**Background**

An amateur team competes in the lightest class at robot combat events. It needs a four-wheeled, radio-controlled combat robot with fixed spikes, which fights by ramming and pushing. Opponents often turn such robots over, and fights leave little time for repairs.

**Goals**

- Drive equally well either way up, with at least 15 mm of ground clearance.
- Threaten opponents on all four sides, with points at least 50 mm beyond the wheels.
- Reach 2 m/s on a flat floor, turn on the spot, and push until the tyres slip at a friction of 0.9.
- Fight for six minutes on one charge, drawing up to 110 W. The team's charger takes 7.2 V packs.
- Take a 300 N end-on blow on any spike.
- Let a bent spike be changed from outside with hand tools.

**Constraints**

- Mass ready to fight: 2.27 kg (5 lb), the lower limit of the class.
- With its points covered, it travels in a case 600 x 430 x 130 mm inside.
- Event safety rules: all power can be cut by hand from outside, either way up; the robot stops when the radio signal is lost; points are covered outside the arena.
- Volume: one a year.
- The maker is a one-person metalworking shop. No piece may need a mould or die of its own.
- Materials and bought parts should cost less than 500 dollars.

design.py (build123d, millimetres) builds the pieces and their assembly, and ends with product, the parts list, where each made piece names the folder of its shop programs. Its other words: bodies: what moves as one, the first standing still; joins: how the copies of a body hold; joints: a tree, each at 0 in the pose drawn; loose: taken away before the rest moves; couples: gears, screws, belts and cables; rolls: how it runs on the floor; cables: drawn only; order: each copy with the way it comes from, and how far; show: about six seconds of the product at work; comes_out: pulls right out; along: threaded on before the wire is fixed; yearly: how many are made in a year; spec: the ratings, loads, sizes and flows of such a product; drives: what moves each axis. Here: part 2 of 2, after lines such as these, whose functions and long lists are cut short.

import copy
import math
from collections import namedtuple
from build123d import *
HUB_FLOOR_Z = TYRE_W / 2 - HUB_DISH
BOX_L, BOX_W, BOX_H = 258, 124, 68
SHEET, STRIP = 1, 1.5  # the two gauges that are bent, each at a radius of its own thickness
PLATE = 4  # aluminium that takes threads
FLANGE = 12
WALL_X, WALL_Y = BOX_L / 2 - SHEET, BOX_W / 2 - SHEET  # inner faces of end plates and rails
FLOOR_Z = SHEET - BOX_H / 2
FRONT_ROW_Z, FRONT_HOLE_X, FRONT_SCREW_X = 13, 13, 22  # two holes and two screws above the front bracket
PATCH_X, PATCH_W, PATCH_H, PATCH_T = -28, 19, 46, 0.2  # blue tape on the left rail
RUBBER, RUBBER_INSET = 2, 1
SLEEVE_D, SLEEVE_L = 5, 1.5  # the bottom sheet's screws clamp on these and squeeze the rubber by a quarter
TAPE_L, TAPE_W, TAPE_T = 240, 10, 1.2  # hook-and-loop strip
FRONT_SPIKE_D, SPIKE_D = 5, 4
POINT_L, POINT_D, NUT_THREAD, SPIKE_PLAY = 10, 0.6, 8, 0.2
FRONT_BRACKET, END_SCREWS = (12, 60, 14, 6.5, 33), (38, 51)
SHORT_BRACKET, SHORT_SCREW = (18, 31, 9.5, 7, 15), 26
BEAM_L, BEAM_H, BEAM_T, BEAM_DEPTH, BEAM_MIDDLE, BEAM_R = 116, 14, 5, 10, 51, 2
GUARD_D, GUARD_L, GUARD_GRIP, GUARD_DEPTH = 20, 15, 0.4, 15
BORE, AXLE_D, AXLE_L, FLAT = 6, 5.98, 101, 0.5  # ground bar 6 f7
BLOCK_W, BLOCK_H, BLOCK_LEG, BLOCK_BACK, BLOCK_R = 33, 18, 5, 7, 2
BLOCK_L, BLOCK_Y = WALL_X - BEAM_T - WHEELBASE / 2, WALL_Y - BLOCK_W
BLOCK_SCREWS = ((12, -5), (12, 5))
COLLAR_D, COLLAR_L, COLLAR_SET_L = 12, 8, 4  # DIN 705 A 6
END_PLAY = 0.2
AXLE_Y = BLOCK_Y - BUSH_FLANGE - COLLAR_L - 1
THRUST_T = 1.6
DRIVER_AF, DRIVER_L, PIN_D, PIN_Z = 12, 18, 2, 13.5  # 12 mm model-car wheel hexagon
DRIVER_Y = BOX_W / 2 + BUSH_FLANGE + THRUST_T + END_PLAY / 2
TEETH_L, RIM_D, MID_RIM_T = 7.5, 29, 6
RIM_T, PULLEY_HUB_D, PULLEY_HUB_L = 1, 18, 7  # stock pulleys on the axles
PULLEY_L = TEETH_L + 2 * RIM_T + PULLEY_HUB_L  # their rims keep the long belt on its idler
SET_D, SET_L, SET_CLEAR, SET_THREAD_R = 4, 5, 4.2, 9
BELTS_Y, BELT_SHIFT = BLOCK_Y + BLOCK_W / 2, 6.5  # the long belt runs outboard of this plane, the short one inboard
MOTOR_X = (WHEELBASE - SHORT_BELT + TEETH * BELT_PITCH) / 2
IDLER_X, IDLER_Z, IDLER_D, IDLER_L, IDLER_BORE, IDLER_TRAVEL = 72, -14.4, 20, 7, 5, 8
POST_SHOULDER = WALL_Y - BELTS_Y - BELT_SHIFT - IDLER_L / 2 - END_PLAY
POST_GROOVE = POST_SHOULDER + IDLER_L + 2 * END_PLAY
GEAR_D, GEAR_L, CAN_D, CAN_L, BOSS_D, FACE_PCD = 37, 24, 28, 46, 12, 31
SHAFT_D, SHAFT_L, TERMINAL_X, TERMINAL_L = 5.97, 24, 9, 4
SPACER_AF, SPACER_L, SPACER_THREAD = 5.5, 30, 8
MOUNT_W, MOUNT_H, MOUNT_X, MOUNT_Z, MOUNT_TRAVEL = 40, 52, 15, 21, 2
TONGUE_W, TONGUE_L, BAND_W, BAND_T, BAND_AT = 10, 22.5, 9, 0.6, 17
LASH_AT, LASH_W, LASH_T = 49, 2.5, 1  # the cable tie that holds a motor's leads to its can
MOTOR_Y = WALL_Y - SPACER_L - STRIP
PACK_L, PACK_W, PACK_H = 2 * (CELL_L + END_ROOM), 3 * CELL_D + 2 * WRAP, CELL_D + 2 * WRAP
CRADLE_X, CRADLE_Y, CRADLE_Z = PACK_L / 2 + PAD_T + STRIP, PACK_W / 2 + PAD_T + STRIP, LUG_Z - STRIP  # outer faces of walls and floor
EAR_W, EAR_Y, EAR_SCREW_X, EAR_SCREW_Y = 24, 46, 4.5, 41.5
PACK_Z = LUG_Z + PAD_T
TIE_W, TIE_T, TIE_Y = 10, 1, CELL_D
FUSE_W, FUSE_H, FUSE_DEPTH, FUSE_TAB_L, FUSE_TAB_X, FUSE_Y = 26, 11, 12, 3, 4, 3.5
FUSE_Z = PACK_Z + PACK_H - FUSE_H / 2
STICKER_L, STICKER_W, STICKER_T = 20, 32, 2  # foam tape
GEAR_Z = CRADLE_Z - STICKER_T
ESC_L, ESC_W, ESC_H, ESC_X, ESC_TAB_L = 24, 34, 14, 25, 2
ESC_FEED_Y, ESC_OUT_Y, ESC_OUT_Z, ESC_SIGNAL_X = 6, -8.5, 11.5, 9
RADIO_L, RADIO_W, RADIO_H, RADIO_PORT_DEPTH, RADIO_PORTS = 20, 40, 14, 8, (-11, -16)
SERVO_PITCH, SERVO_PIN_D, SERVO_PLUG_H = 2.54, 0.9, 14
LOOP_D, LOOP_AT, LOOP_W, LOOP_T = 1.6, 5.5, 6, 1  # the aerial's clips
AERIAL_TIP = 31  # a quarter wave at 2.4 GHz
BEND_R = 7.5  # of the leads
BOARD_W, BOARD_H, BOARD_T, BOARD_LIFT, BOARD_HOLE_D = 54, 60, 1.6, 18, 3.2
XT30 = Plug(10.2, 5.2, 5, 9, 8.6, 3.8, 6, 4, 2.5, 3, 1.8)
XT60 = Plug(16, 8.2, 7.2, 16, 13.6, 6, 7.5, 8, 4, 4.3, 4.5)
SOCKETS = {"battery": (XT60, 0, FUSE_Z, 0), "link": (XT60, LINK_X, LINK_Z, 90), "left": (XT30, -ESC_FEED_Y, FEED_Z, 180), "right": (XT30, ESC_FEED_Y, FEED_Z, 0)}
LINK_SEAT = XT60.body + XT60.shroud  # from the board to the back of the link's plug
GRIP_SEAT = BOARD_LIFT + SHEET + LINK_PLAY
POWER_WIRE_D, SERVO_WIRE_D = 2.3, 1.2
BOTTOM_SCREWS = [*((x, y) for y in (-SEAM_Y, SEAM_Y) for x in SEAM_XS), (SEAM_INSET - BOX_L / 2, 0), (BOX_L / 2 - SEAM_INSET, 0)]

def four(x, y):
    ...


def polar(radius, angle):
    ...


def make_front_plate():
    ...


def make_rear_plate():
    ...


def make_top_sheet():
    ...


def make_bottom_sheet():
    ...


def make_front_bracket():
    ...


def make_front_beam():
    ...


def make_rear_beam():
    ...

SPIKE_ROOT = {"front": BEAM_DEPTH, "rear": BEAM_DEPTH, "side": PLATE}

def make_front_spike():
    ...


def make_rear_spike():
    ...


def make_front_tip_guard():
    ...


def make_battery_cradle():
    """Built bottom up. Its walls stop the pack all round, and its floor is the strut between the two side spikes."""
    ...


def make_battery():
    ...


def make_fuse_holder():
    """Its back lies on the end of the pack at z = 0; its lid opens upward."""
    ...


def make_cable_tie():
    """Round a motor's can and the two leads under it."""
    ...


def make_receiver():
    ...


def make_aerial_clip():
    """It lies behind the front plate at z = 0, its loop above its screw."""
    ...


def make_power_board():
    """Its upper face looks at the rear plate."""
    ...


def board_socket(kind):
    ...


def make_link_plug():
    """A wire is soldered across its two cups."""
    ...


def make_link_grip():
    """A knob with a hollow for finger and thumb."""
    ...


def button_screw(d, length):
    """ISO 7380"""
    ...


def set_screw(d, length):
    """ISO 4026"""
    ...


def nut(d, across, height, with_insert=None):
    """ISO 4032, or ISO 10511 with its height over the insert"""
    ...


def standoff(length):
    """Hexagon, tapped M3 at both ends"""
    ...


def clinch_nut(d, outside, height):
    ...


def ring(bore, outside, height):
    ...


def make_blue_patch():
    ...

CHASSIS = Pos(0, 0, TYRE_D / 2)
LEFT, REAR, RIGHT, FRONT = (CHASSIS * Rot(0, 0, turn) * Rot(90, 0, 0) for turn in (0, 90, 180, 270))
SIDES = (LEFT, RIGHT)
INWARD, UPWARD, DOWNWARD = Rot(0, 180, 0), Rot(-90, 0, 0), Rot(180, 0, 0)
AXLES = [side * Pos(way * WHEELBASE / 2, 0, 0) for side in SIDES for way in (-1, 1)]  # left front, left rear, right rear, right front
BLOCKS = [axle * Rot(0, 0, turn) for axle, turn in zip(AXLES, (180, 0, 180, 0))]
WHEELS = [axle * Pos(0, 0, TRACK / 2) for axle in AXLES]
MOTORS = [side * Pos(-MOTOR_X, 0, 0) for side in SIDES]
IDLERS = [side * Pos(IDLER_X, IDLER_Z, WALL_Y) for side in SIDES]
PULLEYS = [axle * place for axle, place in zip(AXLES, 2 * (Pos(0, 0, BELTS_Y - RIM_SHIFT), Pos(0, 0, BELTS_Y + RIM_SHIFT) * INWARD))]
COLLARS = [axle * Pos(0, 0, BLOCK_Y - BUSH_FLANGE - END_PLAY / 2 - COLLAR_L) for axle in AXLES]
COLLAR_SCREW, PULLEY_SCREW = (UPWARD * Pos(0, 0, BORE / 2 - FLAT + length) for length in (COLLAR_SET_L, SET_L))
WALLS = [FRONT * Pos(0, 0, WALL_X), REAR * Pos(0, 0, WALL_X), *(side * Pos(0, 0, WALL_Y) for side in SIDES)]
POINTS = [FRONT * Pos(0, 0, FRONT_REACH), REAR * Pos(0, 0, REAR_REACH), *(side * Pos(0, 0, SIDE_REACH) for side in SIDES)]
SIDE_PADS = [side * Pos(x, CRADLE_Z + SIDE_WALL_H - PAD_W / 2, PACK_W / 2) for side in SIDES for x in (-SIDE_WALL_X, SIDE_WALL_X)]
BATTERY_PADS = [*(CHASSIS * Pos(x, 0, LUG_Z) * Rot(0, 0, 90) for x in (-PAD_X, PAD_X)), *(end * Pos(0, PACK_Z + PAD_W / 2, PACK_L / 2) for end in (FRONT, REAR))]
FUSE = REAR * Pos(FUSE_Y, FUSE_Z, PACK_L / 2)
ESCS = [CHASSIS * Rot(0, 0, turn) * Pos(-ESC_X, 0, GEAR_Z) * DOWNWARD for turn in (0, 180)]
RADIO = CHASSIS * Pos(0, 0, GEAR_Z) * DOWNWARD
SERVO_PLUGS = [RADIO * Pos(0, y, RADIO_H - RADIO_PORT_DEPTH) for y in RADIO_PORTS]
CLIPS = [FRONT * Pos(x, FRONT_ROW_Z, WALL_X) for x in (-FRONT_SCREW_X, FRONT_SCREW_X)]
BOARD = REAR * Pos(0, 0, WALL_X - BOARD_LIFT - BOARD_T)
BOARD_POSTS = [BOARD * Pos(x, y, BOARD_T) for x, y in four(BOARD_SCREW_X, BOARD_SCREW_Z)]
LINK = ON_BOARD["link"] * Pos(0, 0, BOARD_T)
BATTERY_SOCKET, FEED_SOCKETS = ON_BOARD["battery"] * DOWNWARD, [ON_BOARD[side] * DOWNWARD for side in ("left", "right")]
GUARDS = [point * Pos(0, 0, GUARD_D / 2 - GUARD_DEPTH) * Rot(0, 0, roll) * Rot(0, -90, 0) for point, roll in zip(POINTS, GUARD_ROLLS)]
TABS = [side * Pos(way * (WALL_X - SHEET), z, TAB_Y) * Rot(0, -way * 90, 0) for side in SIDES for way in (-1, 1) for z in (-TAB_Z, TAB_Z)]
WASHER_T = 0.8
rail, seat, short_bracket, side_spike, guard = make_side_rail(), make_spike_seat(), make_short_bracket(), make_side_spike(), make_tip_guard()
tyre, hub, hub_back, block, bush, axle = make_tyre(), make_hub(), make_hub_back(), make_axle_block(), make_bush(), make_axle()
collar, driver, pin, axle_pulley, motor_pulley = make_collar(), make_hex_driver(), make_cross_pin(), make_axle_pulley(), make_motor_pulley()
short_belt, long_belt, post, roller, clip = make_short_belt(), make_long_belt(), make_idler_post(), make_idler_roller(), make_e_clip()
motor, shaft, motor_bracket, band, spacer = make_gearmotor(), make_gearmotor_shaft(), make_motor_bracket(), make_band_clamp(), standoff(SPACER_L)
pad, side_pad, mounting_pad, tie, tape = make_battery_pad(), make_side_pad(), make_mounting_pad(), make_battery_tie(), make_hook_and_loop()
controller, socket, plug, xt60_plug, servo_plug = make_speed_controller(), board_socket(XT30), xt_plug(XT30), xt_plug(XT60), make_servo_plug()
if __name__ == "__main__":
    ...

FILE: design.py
    cable_tie, aerial_clip, board_spacer = make_cable_tie(), make_aerial_clip(), standoff(BOARD_LIFT)
    m3x6, m3x8, m3x10 = (button_screw(3, length) for length in (6, 8, 10))
    m4x6, m4x12, short_grub, m4_grub = button_screw(4, 6), button_screw(4, 12), set_screw(SET_D, COLLAR_SET_L), set_screw(SET_D, SET_L)
    m3_lock, m4_nut, m3_clinch, m4_clinch = nut(3, 5.5, 2.4, 4), nut(4, 7, 3.2), clinch_nut(3, 6.3, 1.5), clinch_nut(4, 7.9, 2)
    washer, thrust, sleeve = ring(3.2, 9, WASHER_T), ring(6.4, 12, THRUST_T), ring(3.2, SLEEVE_D, SLEEVE_L)

    assembly = Compound(children=[
        *[side * Pos(0, 0, BOX_W / 2) * rail for side in SIDES],  # Side rail
        FRONT * Pos(0, 0, BOX_L / 2) * make_front_plate(),  # Front plate-1
        REAR * Pos(0, 0, BOX_L / 2) * make_rear_plate(),  # Rear plate-1
        *[tab * m4_clinch for tab in TABS],  # Tab nut
        *[tab * Pos(0, 0, -2 * SHEET) * DOWNWARD * m4x6 for tab in TABS],  # Tab screw, thread lock
        *[CHASSIS * Pos(0, way * (BOX_W / 2 - FLANGE + TAPE_W / 2), BOX_H / 2) * tape for way in (-1, 1)],  # Hook-and-loop strip
        CHASSIS * Pos(0, 0, BOX_H / 2 + TAPE_T) * make_top_sheet(),  # Top sheet-1
        CHASSIS * Pos(0, 0, -BOX_H / 2 - RUBBER) * make_bottom_sheet(),  # Bottom sheet-1
        *[CHASSIS * Pos(x, y, FLOOR_Z) * m3_clinch for x, y in BOTTOM_SCREWS],  # Flange nut
        *[CHASSIS * Pos(x, y, -BOX_H / 2) * DOWNWARD * sleeve for x, y in BOTTOM_SCREWS],  # Sheet sleeve
        *[CHASSIS * Pos(x, y, -BOX_H / 2 - SLEEVE_L) * DOWNWARD * washer for x, y in BOTTOM_SCREWS],  # Sheet washer
        *[CHASSIS * Pos(x, y, -BOX_H / 2 - SLEEVE_L - WASHER_T) * DOWNWARD * m3x6 for x, y in BOTTOM_SCREWS],  # Sheet screw, thread lock
        FRONT * Pos(0, 0, BOX_L / 2) * make_front_bracket(),  # Front bracket-1
        *[end * Pos(way * x, 0, BOX_L / 2 + under) * m4x12 for end, under in ((FRONT, STRIP), (REAR, 0)) for way in (-1, 1) for x in END_SCREWS],  # End screw, thread lock
        *[wall * Pos(0, 0, SHEET) * Rot(0, 0, 90) * short_bracket for wall in WALLS[1:]],  # Short bracket
        *[WALLS[1] * Pos(0, z, 0) * INWARD * m3_clinch for z in (-SHORT_SCREW, SHORT_SCREW)],  # Bracket nut
        *[wall * Pos(0, z, SHEET + STRIP) * m3x6 for wall in WALLS[1:] for z in (-SHORT_SCREW, SHORT_SCREW)],  # Bracket screw, thread lock
        WALLS[0] * make_front_beam(),  # Front beam-1
        WALLS[1] * make_rear_beam(),  # Rear beam-1
        *[wall * seat for wall in WALLS[2:]],  # Spike seat
        WALLS[0] * Pos(0, 0, -BEAM_DEPTH) * make_front_spike(),  # Front spike-1
        WALLS[1] * Pos(0, 0, -BEAM_DEPTH) * make_rear_spike(),  # Rear spike-1
        *[wall * Pos(0, 0, -PLATE) * side_spike for wall in WALLS[2:]],  # Side spike
        WALLS[0] * nut(5, 8, 4.7),  # Front jam nut-1
        *[wall * Pos(0, 0, z) * m4_nut for wall, z in zip(WALLS[1:], (0, SHEET, SHEET))],  # Jam nut
        GUARDS[0] * make_front_tip_guard(),  # Front tip guard-1
        *[place * guard for place in GUARDS[1:]],  # Tip guard
        LEFT * Pos(PATCH_X, 0, BOX_W / 2) * make_blue_patch(),  # Blue patch-1
        *[place * Pos(0, 0, BLOCK_Y) * block for place in BLOCKS],  # Axle block
        *[place * Pos(x, y, BOX_W / 2) * m3x6 for place in BLOCKS for x, y in BLOCK_SCREWS],  # Block screw, thread lock
        *[place * leg * bush for place in AXLES for leg in (Pos(0, 0, BOX_W / 2), Pos(0, 0, BLOCK_Y) * INWARD)],  # Axle bush
        *[place * Pos(0, 0, AXLE_Y) * axle for place in AXLES],  # Axle
        *[place * collar for place in COLLARS],  # Collar
        *[place * Pos(0, 0, COLLAR_L / 2) * COLLAR_SCREW * short_grub for place in COLLARS],  # Collar set screw, thread lock
        *[place * axle_pulley for place in PULLEYS],  # Axle pulley
        *[place * Pos(0, 0, PULLEY_L - PULLEY_HUB_L / 2) * PULLEY_SCREW * m4_grub for place in PULLEYS],  # Axle pulley set screw, thread lock
        *[place * Pos(0, 0, DRIVER_Y - THRUST_T) * thrust for place in AXLES],  # Thrust washer
        *[place * Pos(0, 0, DRIVER_Y) * driver for place in AXLES],  # Hex driver
        *[place * Pos(0, -DRIVER_AF / 2, DRIVER_Y + PIN_Z) * UPWARD * pin for place in AXLES],  # Cross pin
        *[wheel * tyre for wheel in WHEELS],  # Tyre
        WHEELS[0] * hub,  # Orange hub-1
        WHEELS[1] * hub,  # Pink hub-1
        *[wheel * hub for wheel in WHEELS[2:]],  # Pale hub
        WHEELS[0] * INWARD * hub_back,  # Orange hub back-1
        WHEELS[1] * INWARD * hub_back,  # Pink hub back-1
        *[wheel * INWARD * hub_back for wheel in WHEELS[2:]],  # Pale hub back
        *[wheel * Pos(0, 0, HUB_FLOOR_Z) * washer for wheel in WHEELS],  # Wheel washer
        *[wheel * Pos(0, 0, HUB_FLOOR_Z + WASHER_T) * m3x10 for wheel in WHEELS],  # Wheel screw, thread lock
        *[place * Pos(0, 0, MOTOR_Y) * motor for place in MOTORS],  # Gearmotor
        *[place * Pos(0, 0, MOTOR_Y) * shaft for place in MOTORS],  # Gearmotor shaft
        *[place * Pos(0, 0, MOTOR_Y + STRIP) * motor_bracket for place in MOTORS],  # Motor bracket
        *[place * Pos(way * FACE_PCD / 2, 0, MOTOR_Y + STRIP) * m3x6 for place in MOTORS for way in (-1, 1)],  # Gearhead screw, thread lock
        *[place * Pos(0, 0, MOTOR_Y - BAND_AT) * band for place in MOTORS],  # Band clamp
        *[place * Pos(x, z, WALL_Y - SPACER_L) * spacer for place in MOTORS for x, z in four(MOUNT_X, MOUNT_Z)],  # Motor spacer
        *[place * Pos(x, z, MOTOR_Y) * INWARD * m3x8 for place in MOTORS for x, z in four(MOUNT_X, MOUNT_Z)],  # Motor bracket screw, thread lock
        *[place * Pos(x, z, BOX_W / 2) * m3x8 for place in MOTORS for x, z in four(MOUNT_X, MOUNT_Z)],  # Motor rail screw, thread lock
        *[place * Pos(0, 0, BELTS_Y - MID_RIM_T / 2 - TEETH_L) * motor_pulley for place in MOTORS],  # Motor pulley
        *[place * Pos(0, 0, BELTS_Y) * PULLEY_SCREW * m4_grub for place in MOTORS],  # Motor pulley set screw, thread lock
        *[side * Pos(0, 0, BELTS_Y - BELT_SHIFT) * short_belt for side in SIDES],  # Short belt
        *[side * Pos(0, 0, BELTS_Y + BELT_SHIFT) * long_belt for side in SIDES],  # Long belt
        *[place * INWARD * post for place in IDLERS],  # Idler post
        *[place * INWARD * Pos(0, 0, POST_SHOULDER + END_PLAY) * roller for place in IDLERS],  # Idler roller
        *[place * INWARD * Pos(0, 0, POST_GROOVE) * clip for place in IDLERS],  # Idler clip
        *[place * Pos(0, 0, SHEET) * m3x6 for place in IDLERS],  # Idler screw, thread lock
        CHASSIS * Pos(0, 0, CRADLE_Z) * DOWNWARD * make_battery_cradle(),  # Battery cradle-1
        *[CHASSIS * Pos(x, y, CRADLE_Z) * DOWNWARD * m3x6 for x, y in four(EAR_SCREW_X, EAR_SCREW_Y)],  # Cradle screw, thread lock
        *[place * pad for place in BATTERY_PADS],  # Battery pad
        *[place * side_pad for place in SIDE_PADS],  # Side pad
        CHASSIS * Pos(0, 0, PACK_Z) * make_battery(),  # Battery-1
        FUSE * make_fuse_holder(),  # Fuse holder-1
        *[CHASSIS * Pos(0, y, CRADLE_Z) * tie for y in (-TIE_Y, TIE_Y)],  # Battery tie
        *[place * Pos(0, 0, -STICKER_T) * mounting_pad for place in (*ESCS, RADIO)],  # Mounting pad
        *[place * controller for place in ESCS],  # Speed controller
        RADIO * make_receiver(),  # Receiver-1
        *[place * servo_plug for place in SERVO_PLUGS],  # Servo plug
        *[place * Pos(0, 0, MOTOR_Y - LASH_AT) * cable_tie for place in MOTORS],  # Cable tie
        *[place * aerial_clip for place in CLIPS],  # Aerial clip
        *[place * Pos(0, 0, SHEET) * m3x8 for place in CLIPS],  # Clip screw
        *[place * Pos(0, 0, -LOOP_T) * INWARD * m3_lock for place in CLIPS],  # Clip nut
        BOARD * make_power_board(),  # Power board-1
        *[place * board_spacer for place in BOARD_POSTS],  # Board spacer
        *[place * Pos(0, 0, BOARD_LIFT + SHEET) * m3x6 for place in BOARD_POSTS],  # Spacer screw, thread lock
        *[place * Pos(0, 0, -BOARD_T) * INWARD * m3x6 for place in BOARD_POSTS],  # Board screw, thread lock
        BATTERY_SOCKET * board_socket(XT60),  # Battery socket-1
        BATTERY_SOCKET * Pos(0, 0, XT60.shroud) * xt60_plug,  # Battery plug-1
        *[place * socket for place in FEED_SOCKETS],  # Power socket
        *[place * Pos(0, 0, XT30.shroud) * plug for place in FEED_SOCKETS],  # Power plug
        LINK * Pos(0, 0, XT60.body) * DOWNWARD * xt60_plug,  # Link socket-1
        LINK * Pos(0, 0, LINK_SEAT) * DOWNWARD * make_link_plug(),  # Link plug-1
        LINK * Pos(0, 0, GRIP_SEAT) * make_link_grip(),  # Link grip-1
    ])


def copies(piece, *numbers):
    return [f"{piece}-{n}" for n in numbers]


def first(piece, count):
    return copies(piece, *range(1, count + 1))


def spot(place, x=0, y=0, z=0):
    return [round(v, 3) for v in (place * Pos(x, y, z)).position]


def heading(place, x=0, y=0, z=1):
    return [round(b - a, 3) for a, b in zip(spot(place), spot(place, x, y, z))]


def put(names, place, way, travel):
    """A step of the order: the copies come in along the axis that way names in place."""
    return {"put": names, "from": heading(place, *way), "travel": travel}


def wire(finish, d, place, *stations):
    """A lead through (point, direction) stations, given in place."""
    return {"d": d, "finish": finish, "through": [["frame", spot(place, *point), heading(place, *Vector(way).normalized())] for point, way in stations]}


OUT, IN, UP = (0, 0, 1), (0, 0, -1), (0, 1, 0)
WHEEL_NAMES = ("left front wheel", "left rear wheel", "right rear wheel", "right front wheel")
HUBS = ("Orange hub-1", "Pink hub-1", "Pale hub-1", "Pale hub-2")
HUB_BACKS = ("Orange hub back-1", "Pink hub back-1", "Pale hub back-1", "Pale hub back-2")
BELTS = ("Short belt-1", "Long belt-1", "Short belt-2", "Long belt-2")
SIDE_NAMES = ("left", "right")
SPIKES = ("Front spike-1", "Rear spike-1", "Side spike-1", "Side spike-2")
GUARD_NAMES = ("front guard", "rear guard", "left guard", "right guard")
CORKS = ("Front tip guard-1", *first("Tip guard", 3))
ON_AXLE = ("Axle", "Collar", "Collar set screw, thread lock", "Axle pulley", "Axle pulley set screw, thread lock", "Thrust washer", "Hex driver", "Cross pin", "Tyre", "Wheel washer", "Wheel screw, thread lock")


def block_steps(n):
    place = BLOCKS[n - 1]
    block = [{"put": copies("Axle block", n)}, put(copies("Axle bush", 2 * n - 1), place, OUT, 10), put(copies("Axle bush", 2 * n), place, IN, 10)]
    return [{"group": f"block {n}", "steps": block}, put([f"@block {n}"], place, IN, 20), put(copies("Block screw, thread lock", 2 * n - 1, 2 * n), place, OUT, 10)]


def axle_steps(n):
    """The endless belt goes over the loose pulley in the fork; only then is the axle pushed through both."""
    place = AXLES[n - 1]
    lift = (RIM_D + BLOCK_H) / 2 + END_PLAY  # its rims over the fork, its hub under the rail's flange
    way_out = [heading(place, 0, lift, 0), heading(place, 0, 0, -6), heading(place, 0, 30, 0)] if n % 2 else [heading(place, -30, 0, 0), heading(place, 0, 0, -40)]
    return [
        {"put": copies("Axle pulley", n), "path": way_out},
        {"put": [BELTS[n - 1]], "in_place": "threaded"},
        put(copies("Axle", n), place, OUT, 50),
        put(copies("Axle pulley set screw, thread lock", n), place, UP, 15),
        put(copies("Thrust washer", n), place, OUT, 65),
        put(copies("Hex driver", n), place, OUT, 65),
        put(copies("Cross pin", n), place, UP, 15),
        {"put": copies("Collar", n), "path": [heading(place, 0, 0, -COLLAR_L - 2), heading(place, 0, 45, 0)]},
        put(copies("Collar set screw, thread lock", n), place, UP, 40),
    ]


def side_steps(n):
    """One rail with its two axles, its motor and its idler."""
    side, pair, quad = SIDES[n - 1], (2 * n - 1, 2 * n), range(4 * n - 3, 4 * n + 1)
    motor = [
        {"put": copies("Motor bracket", n)},
        put(copies("Motor spacer", *quad), side, OUT, 10),
        put(copies("Motor bracket screw, thread lock", *quad), side, IN, 30),
        put([f"Gearmotor-{n}", f"Gearmotor shaft-{n}"], side, IN, 50),
        put(copies("Gearhead screw, thread lock", *pair), side, OUT, 35),
        put(copies("Band clamp", n), side, IN, 60),
        put(copies("Motor pulley", n), side, OUT, 30),
        put(copies("Motor pulley set screw, thread lock", n), side, UP, 25),
    ]
    idler = [
        {"put": copies("Idler post", n)},
        put(copies("Idler roller", n), side, IN, 12),
        put(copies("Idler clip", n), side, (1, 0, 0), 10),
    ]
    return [
        {"put": copies("Side rail", n)},
        put(copies("Tab nut", 4 * n - 3, 4 * n - 2), side, (1, 0, 0), 5),
        put(copies("Tab nut", 4 * n - 1, 4 * n), side, (-1, 0, 0), 5),
        put(copies("Flange nut", 3 * n - 2, 3 * n - 1, 3 * n), side, UP, 5),
        put(copies("Spike seat", n), side, IN, 20),
        *spike_steps(n + 2, f"Jam nut-{n + 1}", f"Short bracket-{n + 1}", copies("Bracket screw, thread lock", 2 * n + 1, 2 * n + 2)),
        *(step for k in pair for step in block_steps(k)),
        {"group": f"motor {n}", "steps": motor},
        put([f"@motor {n}"], side, IN, 50),
        put(copies("Motor rail screw, thread lock", *quad), side, OUT, 12),
        *(step for k in pair for step in axle_steps(k)),
        {"group": f"idler {n}", "steps": idler},
        {"put": [f"@idler {n}"], "path": [heading(side, 0, -2, 0), heading(side, 0, 0, -30)]},
        put(copies("Idler screw, thread lock", n), side, OUT, 10),
    ]


def wheel_steps(n):
    place = WHEELS[n - 1]
    wheel = [{"put": copies("Tyre", n)}, put([HUB_BACKS[n - 1]], place, IN, 40), put([HUBS[n - 1]], place, OUT, 35)]
    return [
        {"group": f"wheel {n}", "steps": wheel},
        put([f"@wheel {n}"], place, OUT, 60),
        put(copies("Wheel washer", n), place, OUT, 10),
        put(copies("Wheel screw, thread lock", n), place, OUT, 20),
    ]


def spike_steps(n, jam_nut, bracket, screws):
    """The spike is screwed in and its nut jammed before the bracket slides over it; all from outside."""
    wall = WALLS[n - 1]
    return [
        {"group": f"spike {n}", "steps": [{"put": [SPIKES[n - 1]]}, put([jam_nut], wall, IN, 20)]},
        put([f"@spike {n}"], wall, OUT, 20),
        put([bracket], wall, OUT, 145),
        put(screws, wall, OUT, 15),
        put([CORKS[n - 1]], wall, OUT, 20),
    ]


CRADLE_STEPS = [
    {"put": ["Battery cradle-1"]},
    put(first("Battery pad", 2), CHASSIS, OUT, 25),
    put(["Battery pad-3"], CHASSIS, OUT, 25),
    put(["Battery pad-4"], CHASSIS, OUT, 25),
    put(first("Side pad", 4), CHASSIS, OUT, 15),
    put(first("Mounting pad", 3), CHASSIS, IN, 5),
    put([*first("Speed controller", 2), "Receiver-1"], CHASSIS, IN, 5),
]

REAR_STEPS = [
    {"put": ["Rear plate-1"]},
    put(["Flange nut-8"], CHASSIS, OUT, 5),
    put(first("Bracket nut", 2), REAR, IN, 5),
    put(first("Board spacer", 4), REAR, IN, 5),
    put(first("Spacer screw, thread lock", 4), REAR, OUT, 10),
    put(["Rear beam-1"], REAR, IN, 25),
    {"group": "board", "steps": [{"put": ["Power board-1"]}, put(["Battery socket-1", *first("Power socket", 2)], REAR, IN, 6), put(["Link socket-1"], REAR, OUT, 6)]},
    put(["@board"], REAR, IN, 20),
    put(first("Board screw, thread lock", 4), REAR, IN, 10),
]

ORDER = [
    *side_steps(1),
    {"group": "cradle", "steps": CRADLE_STEPS},
    put(["@cradle"], CHASSIS, IN, 60),
    put(copies("Cradle screw, thread lock", 1, 3), CHASSIS, IN, 40),
    {"group": "right side", "steps": side_steps(2)},
    put(["@right side"], RIGHT, OUT, 130),
    put(copies("Cradle screw, thread lock", 2, 4), CHASSIS, IN, 40),
    put(["Front beam-1"], FRONT, OUT, 15),
    {"group": "front", "steps": [
        {"put": ["Front plate-1"]},
        put(["Flange nut-7"], CHASSIS, OUT, 5),
        put(first("Clip screw", 2), FRONT, OUT, 12),
        put(first("Aerial clip", 2), FRONT, IN, 15),
        put(first("Clip nut", 2), FRONT, IN, 8)]},
    put(["@front"], FRONT, OUT, 25),
    put(copies("Tab screw, thread lock", 1, 2, 7, 8), FRONT, OUT, 15),
    {"group": "rear", "steps": REAR_STEPS},
    put(["@rear"], REAR, OUT, 45),
    put(copies("Tab screw, thread lock", 3, 4, 5, 6), REAR, OUT, 15),
    put(copies("End screw, thread lock", 5, 6, 7, 8), REAR, OUT, 15),
    *spike_steps(1, "Front jam nut-1", "Front bracket-1", first("End screw, thread lock", 4)),
    *spike_steps(2, "Jam nut-1", "Short bracket-1", first("Bracket screw, thread lock", 2)),
    {"put": first("Power plug", 2), "path": [heading(REAR, 0, 0, -XT30.nose - 1), heading(CHASSIS, 0, 0, -20)]},
    put(first("Servo plug", 2), CHASSIS, IN, 30),
    {"put": first("Cable tie", 2), "in_place": "tied"},
    {"group": "pack", "steps": [{"put": ["Battery-1"]}, put(["Fuse holder-1"], REAR, OUT, 5)]},
    put(["@pack"], CHASSIS, OUT, 35),
    {"put": first("Battery tie", 2), "in_place": "tied"},
    {"put": ["Battery plug-1"], "path": [heading(REAR, 0, 0, -XT60.nose - 1), heading(CHASSIS, 0, 0, 20)]},
    put(["Blue patch-1"], LEFT, OUT, 10),
    *(step for n in (1, 2, 3, 4) for step in wheel_steps(n)),
    put(["Bottom sheet-1"], CHASSIS, IN, 10),
    put(first("Sheet sleeve", 8), CHASSIS, IN, 5),
    put(first("Sheet washer", 8), CHASSIS, IN, 5),
    put(first("Sheet screw, thread lock", 8), CHASSIS, IN, 12),
    put(first("Hook-and-loop strip", 2), CHASSIS, OUT, 10),
    put(["Top sheet-1"], CHASSIS, OUT, 30),
    {"group": "link", "steps": [{"put": ["Link plug-1"]}, put(["Link grip-1"], REAR, OUT, 15)]},
    put(["@link"], REAR, OUT, 20),
]

# Leads
AHEAD, ASTERN, LEFTWARD, RIGHTWARD, RISING, FALLING = (-1, 0, 0), (1, 0, 0), (0, -1, 0), (0, 1, 0), (0, 0, 1), (0, 0, -1)
POLES = ((1, "red plastic"), (-1, "black plastic"))
HALF_TURNS = [CHASSIS * Rot(0, 0, turn) for turn in (0, 180)]  # the left side's leads, and the right side's
FUSE_END = PACK_L / 2 + FUSE_DEPTH + FUSE_TAB_L
AERIAL_X, AERIAL_Y, AERIAL_Z = LOOP_D / 2 + LOOP_T - WALL_X, -FRONT_SCREW_X, 0.5 - BOX_H / 2


def cup(name, pole):
    """Where a lead enters a plug on the power board; pole is 1 for the plus pin and -1 for the other."""
    kind, y, z, turn = SOCKETS[name]
    return WALL_X - BOARD_LIFT - BOARD_T - kind.shroud - kind.body - kind.cup, y + polar(pole * kind.pitch / 2, turn).X, z


def pack_leads():
    """The plus goes from the cells to the fuse and on to the plug; the minus goes straight there."""
    inlet, outlet, z = FUSE_Y - FUSE_TAB_X, FUSE_Y + FUSE_TAB_X, FUSE_Z
    plus, minus, middle = inlet - 2 * BEND_R, -TIE_Y - TIE_W / 2 - POWER_WIRE_D, (FUSE_END + cup("battery", 1)[0]) / 2
    return [
        wire("red plastic", POWER_WIRE_D, CHASSIS, ((PACK_L / 2, plus, z), ASTERN), ((FUSE_END, plus, z), ASTERN), ((FUSE_END + BEND_R, plus + BEND_R, z), RIGHTWARD), ((FUSE_END, inlet, z), AHEAD)),
        wire("red plastic", POWER_WIRE_D, CHASSIS, ((FUSE_END, outlet, z), ASTERN), ((middle, outlet, z + 3), ASTERN), (cup("battery", 1), ASTERN)),
        wire("black plastic", POWER_WIRE_D, CHASSIS, ((PACK_L / 2, minus, z - 2), ASTERN), ((FUSE_END - 5, minus + 4, z), (1, 0.7, 0)), ((middle, minus / 2, z), (1, 0.8, 0)), (cup("battery", -1), ASTERN)),
    ]


def feed_lead(name, pole, finish):
    """Down from a speed controller's post, then aft along the middle, under the right motor."""
    x, (_, y, z) = -ESC_X if name == "left" else ESC_X, cup(name, pole)
    return wire(finish, POWER_WIRE_D, CHASSIS, ((x, y, z + BEND_R), FALLING), ((x + BEND_R, y, z), ASTERN), (cup(name, pole), ASTERN))


def motor_lead(place, pole, finish):
    """From a speed controller's tab along the underside of the can, through its tie, and up to a brush terminal."""
    y, z = pole * XT30.pitch / 2 - ESC_OUT_Y, -(CAN_D + POWER_WIRE_D) / 2
    lane, tie, terminal = pole * 0.52 * POWER_WIRE_D - MOTOR_X, LASH_AT - MOTOR_Y, GEAR_L + CAN_L + TERMINAL_L / 2 - MOTOR_Y
    turn, x = tie - y, pole * TERMINAL_X - MOTOR_X
    return wire(finish, POWER_WIRE_D, place, ((-ESC_X - ESC_L / 2 - ESC_TAB_L, y, GEAR_Z - ESC_OUT_Z), AHEAD), ((lane + turn, y, z), AHEAD), ((lane, tie, z), RIGHTWARD),
                (((x + lane) / 2, terminal - BEND_R - 1, z - 1), (pole * 0.5, 1, 0)), ((x, terminal, z + BEND_R + 1), RISING), ((x, terminal, -2.4), RISING))


def servo_lead(x, port):
    a = Vector(x, 0, GEAR_Z - ESC_H - ESC_TAB_L)
    b = Vector(0, -port, GEAR_Z - RADIO_H + RADIO_PORT_DEPTH - SERVO_PLUG_H)
    return wire("white plastic", SERVO_WIRE_D, CHASSIS, (tuple(a), FALLING), ((x / 2, -port / 2, b.Z - BEND_R), (-x, -port, 0)), (tuple(b), RISING))


def aerial():
    """A screened lead: along the bottom sheet, up behind the front beam and through its two clips. Its open tip stands free under the rubber, clear of metal and motors."""
    riser, z = BEAM_DEPTH + 6 - WALL_X, FRONT_ROW_Z + LOOP_AT
    turn, tip_x, tip_z = FRONT_SCREW_X + LOOP_W / 2, AERIAL_X + 2 * BEND_R, z + BEND_R
    return wire("grey plastic", 1, CHASSIS, ((0, -RADIO_W / 2, GEAR_Z - RADIO_H / 2), LEFTWARD), ((0, -RADIO_W / 2 - BEND_R, GEAR_Z - RADIO_H), FALLING), ((-ESC_X, AERIAL_Y, AERIAL_Z), AHEAD),
                ((riser + BEND_R, AERIAL_Y, AERIAL_Z), AHEAD), ((riser, AERIAL_Y, AERIAL_Z + BEND_R), RISING), ((riser, AERIAL_Y, z - BEND_R), RISING), ((riser - 2, AERIAL_Y - BEND_R, z), (-0.6, -1, 0)),
                ((AERIAL_X + 5, AERIAL_Y - BEND_R - 4, z), AHEAD), ((AERIAL_X, AERIAL_Y - 6, z), RIGHTWARD), ((AERIAL_X, turn, z), RIGHTWARD),
                ((AERIAL_X + BEND_R, turn + BEND_R, (z + tip_z) / 2), (1, 0, 0.4)), ((tip_x, turn, tip_z), LEFTWARD), ((tip_x, -AERIAL_TIP / 2, tip_z), LEFTWARD))


GEARMOTOR = "brushed DC gear motor 7.2 V, fan-cooled 390 can 23000 rpm, 37 mm centre-shaft spur head 50:1, 460 rpm, 7.5 A rated, 40 A stall, with suppression capacitors"
CONTROLLER = "reversing brushed RC speed controller 4.8-12 V 20 A, adjustable current limit set to 10 A, thermal cut-out, stop on loss of signal, 5 V low-dropout receiver supply"
LINK_PAIR = "XT60 socket with bridged plug, removable power link 30 A, 60 A peak"
BATTERY_PAIR = "XT60 board socket with keyed battery plug, 30 A, 60 A peak"
POWER_PAIR = "XT30 board socket with keyed plug, 15 A, 30 A peak"


def made(folder, material, finish, **more):
    return {"folder": folder, "material": material, "finish": finish, **more}


def bought(name, finish="zinc steel", **more):
    return {"bought": name, "finish": finish, **more}


def thread(d, start, end, male=False):
    return {"male": male, "d": d, "pitch": {3: 0.5, 4: 0.7, 5: 0.8}[d], "from": list(start), "to": list(end)}


def set_screw_thread(z, outside):
    return [thread(SET_D, (0, outside / 2, z), (0, BORE / 2 - FLAT, z))]


def bought_standoff(length, grams):
    threads = [thread(3, (0, 0, 0), (0, 0, SPACER_THREAD)), thread(3, (0, 0, length), (0, 0, length - SPACER_THREAD))]
    return bought(f"hexagon standoff M3 x {length}, tapped at both ends", "aluminium", material="aluminium 6061-T6", grams=grams, threads=threads)


SPIKE_SEATS = (("front", FRONT_SPIKE_D, "Front beam"), ("rear", SPIKE_D, "Rear beam"), ("side", SPIKE_D, "Spike seat"))
RAM = 300  # newtons
HUB_COLOURS = {"Orange": "#ff9a2e plastic", "Pink": "#e8386a plastic", "Pale": "#b4c4b8 plastic"}

product = {
    "name": "Four-wheeled combat robot",
    "yearly": 1,
    "pieces": {
        **{name: made(name.lower().replace(" ", "_"), "aluminium 5052-H32", "aluminium") for name in ("Side rail", "Front plate", "Rear plate")},
        **{name: made(name.lower().replace(" ", "_"), "steel DC01", "zinc steel") for name in ("Front bracket", "Short bracket")},
        **{name: made(name.lower().replace(" ", "_"), "aluminium 6061-T6", "aluminium") for name in ("Axle block", "Motor pulley", "Hex driver")},
        **{name: made(name.lower().replace(" ", "_"), "aluminium 6061-T6", "aluminium", threads=[thread(d, (0, 0, 0), (0, 0, -SPIKE_ROOT[place]))]) for place, d, name in SPIKE_SEATS},
        **{f"{place.title()} spike": made(f"{place}_spike", "alloy steel 42CrMo4", "blackened steel", threads=[thread(d, (0, 0, 0), (0, 0, SPIKE_ROOT[place] + NUT_THREAD), male=True)]) for place, d, _ in SPIKE_SEATS},
        **{f"{colour} hub": made("hub", "PA12", finish) for colour, finish in HUB_COLOURS.items()},
        **{f"{colour} hub back": made("hub_back", "PA12", finish) for colour, finish in HUB_COLOURS.items()},
        "Top sheet": made("top_sheet", "rubber NR", "#2c3436 rubber"),
        "Bottom sheet": made("bottom_sheet", "rubber NR", "#2c3436 rubber"),
        "Front tip guard": made("front_tip_guard", "cork", "#ecd6b4 cork"),
        "Tip guard": made("tip_guard", "cork", "#ecd6b4 cork"),
        "Axle": made("axle", "alloy steel 42CrMo4", "steel"),
        "Motor bracket": made("motor_bracket", "aluminium 5052-H32", "aluminium"),
        "Battery cradle": made("battery_cradle", "aluminium 5052-H32", "aluminium"),
        "Idler post": made("idler_post", "free-cutting steel 11SMnPb30", "blackened steel"),
        "Idler roller": made("idler_roller", "acetal (POM)", "white plastic"),
        **{name: made(name.lower().replace(" ", "_"), "foam", "dark grey foam") for name in ("Battery pad", "Side pad", "Mounting pad")},
        "Power board": made("power_board", "FR4", "green plastic"),
        "Link grip": made("link_grip", "PA12", "red plastic"),
        "Tyre": bought("air-filled model-car balloon tyre 115 x 60, bead 42", "black rubber", material="rubber NR", grams=80),
        "Gearmotor": bought(GEARMOTOR, material="steel", grams=190, threads=[thread(3, (x, 0, 0), (x, 0, -6)) for x in (-FACE_PCD / 2, FACE_PCD / 2)]),
        "Gearmotor shaft": bought(GEARMOTOR, "steel", material="steel", grams=7),
        "Band clamp": bought("worm-drive hose clip 32-50 x 9, DIN 3017", "stainless steel", material="stainless steel 304", grams=12),
        "Axle pulley": bought("flanged pulley HTD 5M for a 6 mm belt, 16 teeth, 6 mm bore, with hub", "aluminium", material="aluminium 6061-T6", grams=14, threads=set_screw_thread(PULLEY_L - PULLEY_HUB_L / 2, PULLEY_HUB_D)),
        "Collar": bought("shaft collar DIN 705 A 6", "blackened steel", material="steel", grams=5, threads=set_screw_thread(COLLAR_L / 2, COLLAR_D)),
        "Motor spacer": bought_standoff(SPACER_L, 1.8),
        "Board spacer": bought_standoff(BOARD_LIFT, 1),
        "Short belt": bought("toothed belt HTD 150-5M-6", "black rubber", material="rubber CR", grams=3),
        "Long belt": bought("toothed belt HTD 410-5M-6", "black rubber", material="rubber CR", grams=8),
        "Axle bush": bought("wrapped PTFE-lined bronze flanged bush ISO 3547, 6 x 8 x 6, flange 12 x 1", "bronze", material="phosphor bronze", grams=1.5),
        "Battery": bought("NiMH battery pack 7.2 V 2 Ah, six high-drain 4/5 sub-C cells, 20 A", "#d8c020 plastic", material="steel", grams=260),
        "Battery tie": bought("hook-and-loop tie 10 mm", "black fabric", material="fabric", grams=1),
        "Cable tie": bought("nylon cable tie 2.5 mm", "black plastic", material="PA6", grams=0.2),
        "Hook-and-loop strip": bought("self-adhesive low-profile hook-and-loop tape 10 mm, mated pair", "dark grey fabric", material="fabric", grams=1.5),
        "Blue patch": bought("self-adhesive vinyl tape 19 mm", "#1270c8 plastic", material="PVC", grams=0.2),
        "Speed controller": bought(CONTROLLER, "black plastic", material="ABS", grams=24),
        "Receiver": bought("two-channel 2.4 GHz radio receiver, 4-6 V 30 mA, with coaxial aerial lead", "black plastic", material="ABS", grams=18),
        "Aerial clip": bought("nylon P-clip 1.6 mm", "black plastic", material="PA6", grams=0.1),
        "Fuse holder": bought("covered in-line mini blade fuse holder 30 A with 20 A fuse", "black plastic", material="PA6", grams=6),
        "Link socket": bought(LINK_PAIR, "yellow plastic", material="brass", grams=3.5),
        "Link plug": bought(LINK_PAIR, "yellow plastic", material="PA6", grams=3.5),
        "Battery socket": bought(BATTERY_PAIR, "yellow plastic", material="brass", grams=3.5),
        "Battery plug": bought(BATTERY_PAIR, "yellow plastic", material="PA6", grams=3.5),
        "Power socket": bought(POWER_PAIR, "yellow plastic", material="brass", grams=1),
        "Power plug": bought(POWER_PAIR, "yellow plastic", material="PA6", grams=1),
        "Servo plug": bought("keyed servo lead plug 1 x 3, 2.54 mm", "black plastic", material="PA6", grams=0.4),
        "Sheet sleeve": bought("brass spacer 3.2 x 5 x 1.5", "brass", material="brass", grams=0.15),
        "Sheet washer": bought("wide washer ISO 7093 M3", material="steel", grams=0.3),
        "Wheel washer": bought("wide washer ISO 7093 M3", "blackened steel", material="steel", grams=0.3),
        "Wheel screw, thread lock": bought("ISO7380 M3x10", "blackened steel"),
        "Tab screw, thread lock": bought("ISO7380 M4x6"),
        "End screw, thread lock": bought("ISO7380 M4x12"),
        **{name: bought("ISO7380 M3x6") for name in ("Bracket screw, thread lock", "Block screw, thread lock", "Gearhead screw, thread lock", "Idler screw, thread lock", "Sheet screw, thread lock")},
        **{name: bought("ISO7380 M3x6") for name in ("Cradle screw, thread lock", "Spacer screw, thread lock", "Board screw, thread lock")},
        **{name: bought("ISO7380 M3x8") for name in ("Motor bracket screw, thread lock", "Motor rail screw, thread lock", "Clip screw")},
        "Collar set screw, thread lock": bought("ISO4026 M4x4", "blackened steel"),
        **{name: bought("ISO4026 M4x5", "blackened steel") for name in ("Axle pulley set screw, thread lock", "Motor pulley set screw, thread lock")},
        **{name: bought("CLINCH M3") for name in ("Flange nut", "Bracket nut")},
        "Tab nut": bought("CLINCH M4"),
        "Front jam nut": bought("ISO4032 M5"),
        "Jam nut": bought("ISO4032 M4"),
        "Clip nut": bought("ISO10511 M3"),
        "Thrust washer": bought("NYLON M6", "white plastic"),
        "Cross pin": bought("slotted spring pin ISO 8752 2 x 12", "blackened steel", material="spring steel", grams=0.2),
        "Idler clip": bought("DIN6799 3.2", "blackened steel"),
    },

    "bodies": {
        "frame": ["Side rail-1"],
        **{name: [*(f"{piece}-{n}" for piece in ON_AXLE), HUBS[n - 1], HUB_BACKS[n - 1]] for n, name in enumerate(WHEEL_NAMES, 1)},
        **{f"{side} drive": [f"Gearmotor shaft-{n}", f"Motor pulley-{n}", f"Motor pulley set screw, thread lock-{n}"] for n, side in enumerate(SIDE_NAMES, 1)},
        **{f"{side} idler": copies("Idler roller", n) for n, side in enumerate(SIDE_NAMES, 1)},
        **{name: [cork] for name, cork in zip(GUARD_NAMES, CORKS)},
        "power link": ["Link plug-1", "Link grip-1"],
    },
    "joins": [
        *([f"Tab nut-{n}", f"Side rail-{(n + 3) // 4}", "press"] for n in range(1, 9)),
        *([f"Flange nut-{n}", wall, "press"] for n, wall in enumerate(3 * ["Side rail-1"] + 3 * ["Side rail-2"] + ["Front plate-1", "Rear plate-1"], 1)),
        *([f"Bracket nut-{n}", "Rear plate-1", "press"] for n in (1, 2)),
        *([f"Axle bush-{n}", f"Axle block-{(n + 1) // 2}", "press"] for n in range(1, 9)),
        *([f"Cross pin-{n}", f"{piece}-{n}", "press"] for n in range(1, 5) for piece in ("Axle", "Hex driver")),
        *([f"Tyre-{n}", half[n - 1], "glue"] for n in range(1, 5) for half in (HUBS, HUB_BACKS)),
        *([hub_name, back, "glue"] for hub_name, back in zip(HUBS, HUB_BACKS)),
        *([f"Band clamp-{n}", f"{piece}-{n}", "clamp"] for n in (1, 2) for piece in ("Gearmotor", "Motor bracket")),
        *([f"Idler clip-{n}", f"Idler post-{n}", "snap"] for n in (1, 2)),
        *([f"Hook-and-loop strip-{n}", other, "glue"] for n in (1, 2) for other in (f"Side rail-{n}", "Top sheet-1")),
        ["Blue patch-1", "Side rail-1", "glue"],
        *([name, "Battery cradle-1", "glue"] for name in first("Battery pad", 4) + first("Side pad", 4) + first("Mounting pad", 3)),
        *([name, f"Mounting pad-{n}", "glue"] for n, name in enumerate([*first("Speed controller", 2), "Receiver-1"], 1)),
        *([f"Battery tie-{n}", other, "tie"] for n in (1, 2) for other in ("Battery-1", "Battery cradle-1")),
        ["Fuse holder-1", "Battery-1", "glue"],
        *([name, "Power board-1", "solder"] for name in ("Battery socket-1", "Link socket-1", *first("Power socket", 2))),
        # These plugs hold by their contact springs and pull off by hand
        *([name, "Receiver-1", "press"] for name in first("Servo plug", 2)),
        *([f"Cable tie-{n}", f"Gearmotor-{n}", "tie"] for n in (1, 2)),
        ["Link grip-1", "Link plug-1", "glue"],
    ],
    "joints": [
        *({"name": f"{side} drive", "type": "hinge", "on": "frame", "moves": f"{side} drive", "at": spot(place, z=BELTS_Y), "axis": [0, -1, 0]} for side, place in zip(SIDE_NAMES, MOTORS)),
        *({"name": name, "type": "hinge", "on": "frame", "moves": name, "at": spot(place, z=BELTS_Y), "axis": [0, -1, 0]} for name, place in zip(WHEEL_NAMES, AXLES)),
        *({"name": f"{side} idler", "type": "hinge", "on": "frame", "moves": f"{side} idler", "at": spot(place, z=-POST_SHOULDER - IDLER_L / 2), "axis": [0, -1, 0]} for side, place in zip(SIDE_NAMES, IDLERS)),
        # A cork grips its spike by its undersize hole, the link by its contact springs; both pull off by hand
        *({"name": name, "type": "slide", "on": "frame", "moves": name, "at": spot(point), "axis": heading(point), "range": [0, 2 * GUARD_DEPTH], "loose": True} for name, point in zip(GUARD_NAMES, POINTS)),
        {"name": "power link", "type": "slide", "on": "frame", "moves": "power link", "at": spot(LINK), "axis": heading(LINK), "range": [0, 12], "comes_out": True},
    ],
    "couples": [
        *({"follows": name, "drive": f"{SIDE_NAMES[n // 2]} drive", "between": [f"Axle pulley-{n + 1}", f"Motor pulley-{n // 2 + 1}"], "belt": BELTS[n]} for n, name in enumerate(WHEEL_NAMES)),
        # The belt is not crossed: the idler runs on its back, and so turns the other way
        *({"follows": f"{side} idler", "drive": f"{side} drive", "between": [f"Idler roller-{n}", f"Motor pulley-{n}"], "belt": f"Long belt-{n}", "crossed": True} for n, side in enumerate(SIDE_NAMES, 1)),
    ],
    # A motor gives 2.9 mN m an ampere above 1.2 A, and its 50:1 head passes on 73%: 0.65 N m at its rated 7.5 A, 0.9 at the 10 A limit.
    # Pushing with all tyres slipping takes 0.58 N m a side, and turning on the spot 0.4 to 0.53.
    "drives": [{"joint": f"{side} drive", "by": [f"Gearmotor-{n}", f"Gearmotor shaft-{n}"], "rated": 0.65, "peak": 0.9, "speed": 2760, "brake": False} for n, side in enumerate(SIDE_NAMES, 1)],
    "rolls": {"along": [-1, 0, 0], "wheels": [[name, f"Tyre-{n}"] for n, name in enumerate(WHEEL_NAMES, 1)], "driven_by": "left front wheel"},
    # Pack rail: six NiMH cells, 7.2 V; 13 A when all tyres slip, 20 A at most. The 20 A fuse sits on the pack, ahead of its XT60 plug.
    #   The pack is charged by that plug, or lifts out once the top sheet and two ties are open.
    # Switched rail: on the power board the plus passes the pull-out link to two XT30 sockets and a lamp, which shines through a port
    #   in the rear plate. Pulling the link stops drives and radio. The pack's plug fits its own socket only; the two XT30s are wired alike.
    # Left and right gearmotor: one speed controller each, by 1.5 mm2 pairs. It holds starts, reversals and stalls to 10 A,
    #   and stops its motor when the receiver's pulses fail.
    # 5 V rail: the left controller feeds the receiver, 30 mA, by its three-core servo lead; the right lead's 5 V core is lifted.
    #   A spent pack (6.6 V, 60 milliohm with its leads) still gives 5.4 V at 20 A, and the receiver works down to 4 V.
    "cables": [
        *pack_leads(),
        *(feed_lead(side, pole, finish) for side in SIDE_NAMES for pole, finish in POLES),
        *(motor_lead(place, pole, finish) for place in HALF_TURNS for pole, finish in POLES),
        *(servo_lead(way * (ESC_X - ESC_SIGNAL_X), port) for way, port in zip((-1, 1), RADIO_PORTS)),
        aerial(),
    ],
    "order": ORDER,
    "show": [
        {"move": {"left drive": -200, "right drive": -200}, "seconds": 1.5},
        {"move": {"left drive": 300, "right drive": 300}, "seconds": 1},
        {"move": {"left drive": -120, "right drive": -120}, "seconds": 1.5},
        {"move": {"left drive": 360, "right drive": 360}, "seconds": 0.8},
        {"move": {"left drive": 0, "right drive": 0}, "seconds": 1.2},
    ],
    "spec": {"grams": 2270, "size": [530, 386, 115], "volts": 7.2, "watts": 110, "run_hours": 0.1,
             "loads": [{"on": name, "newtons": RAM, "way": heading(point, *IN), "at": spot(point)} for name, point in zip(SPIKES, POINTS)]},
}
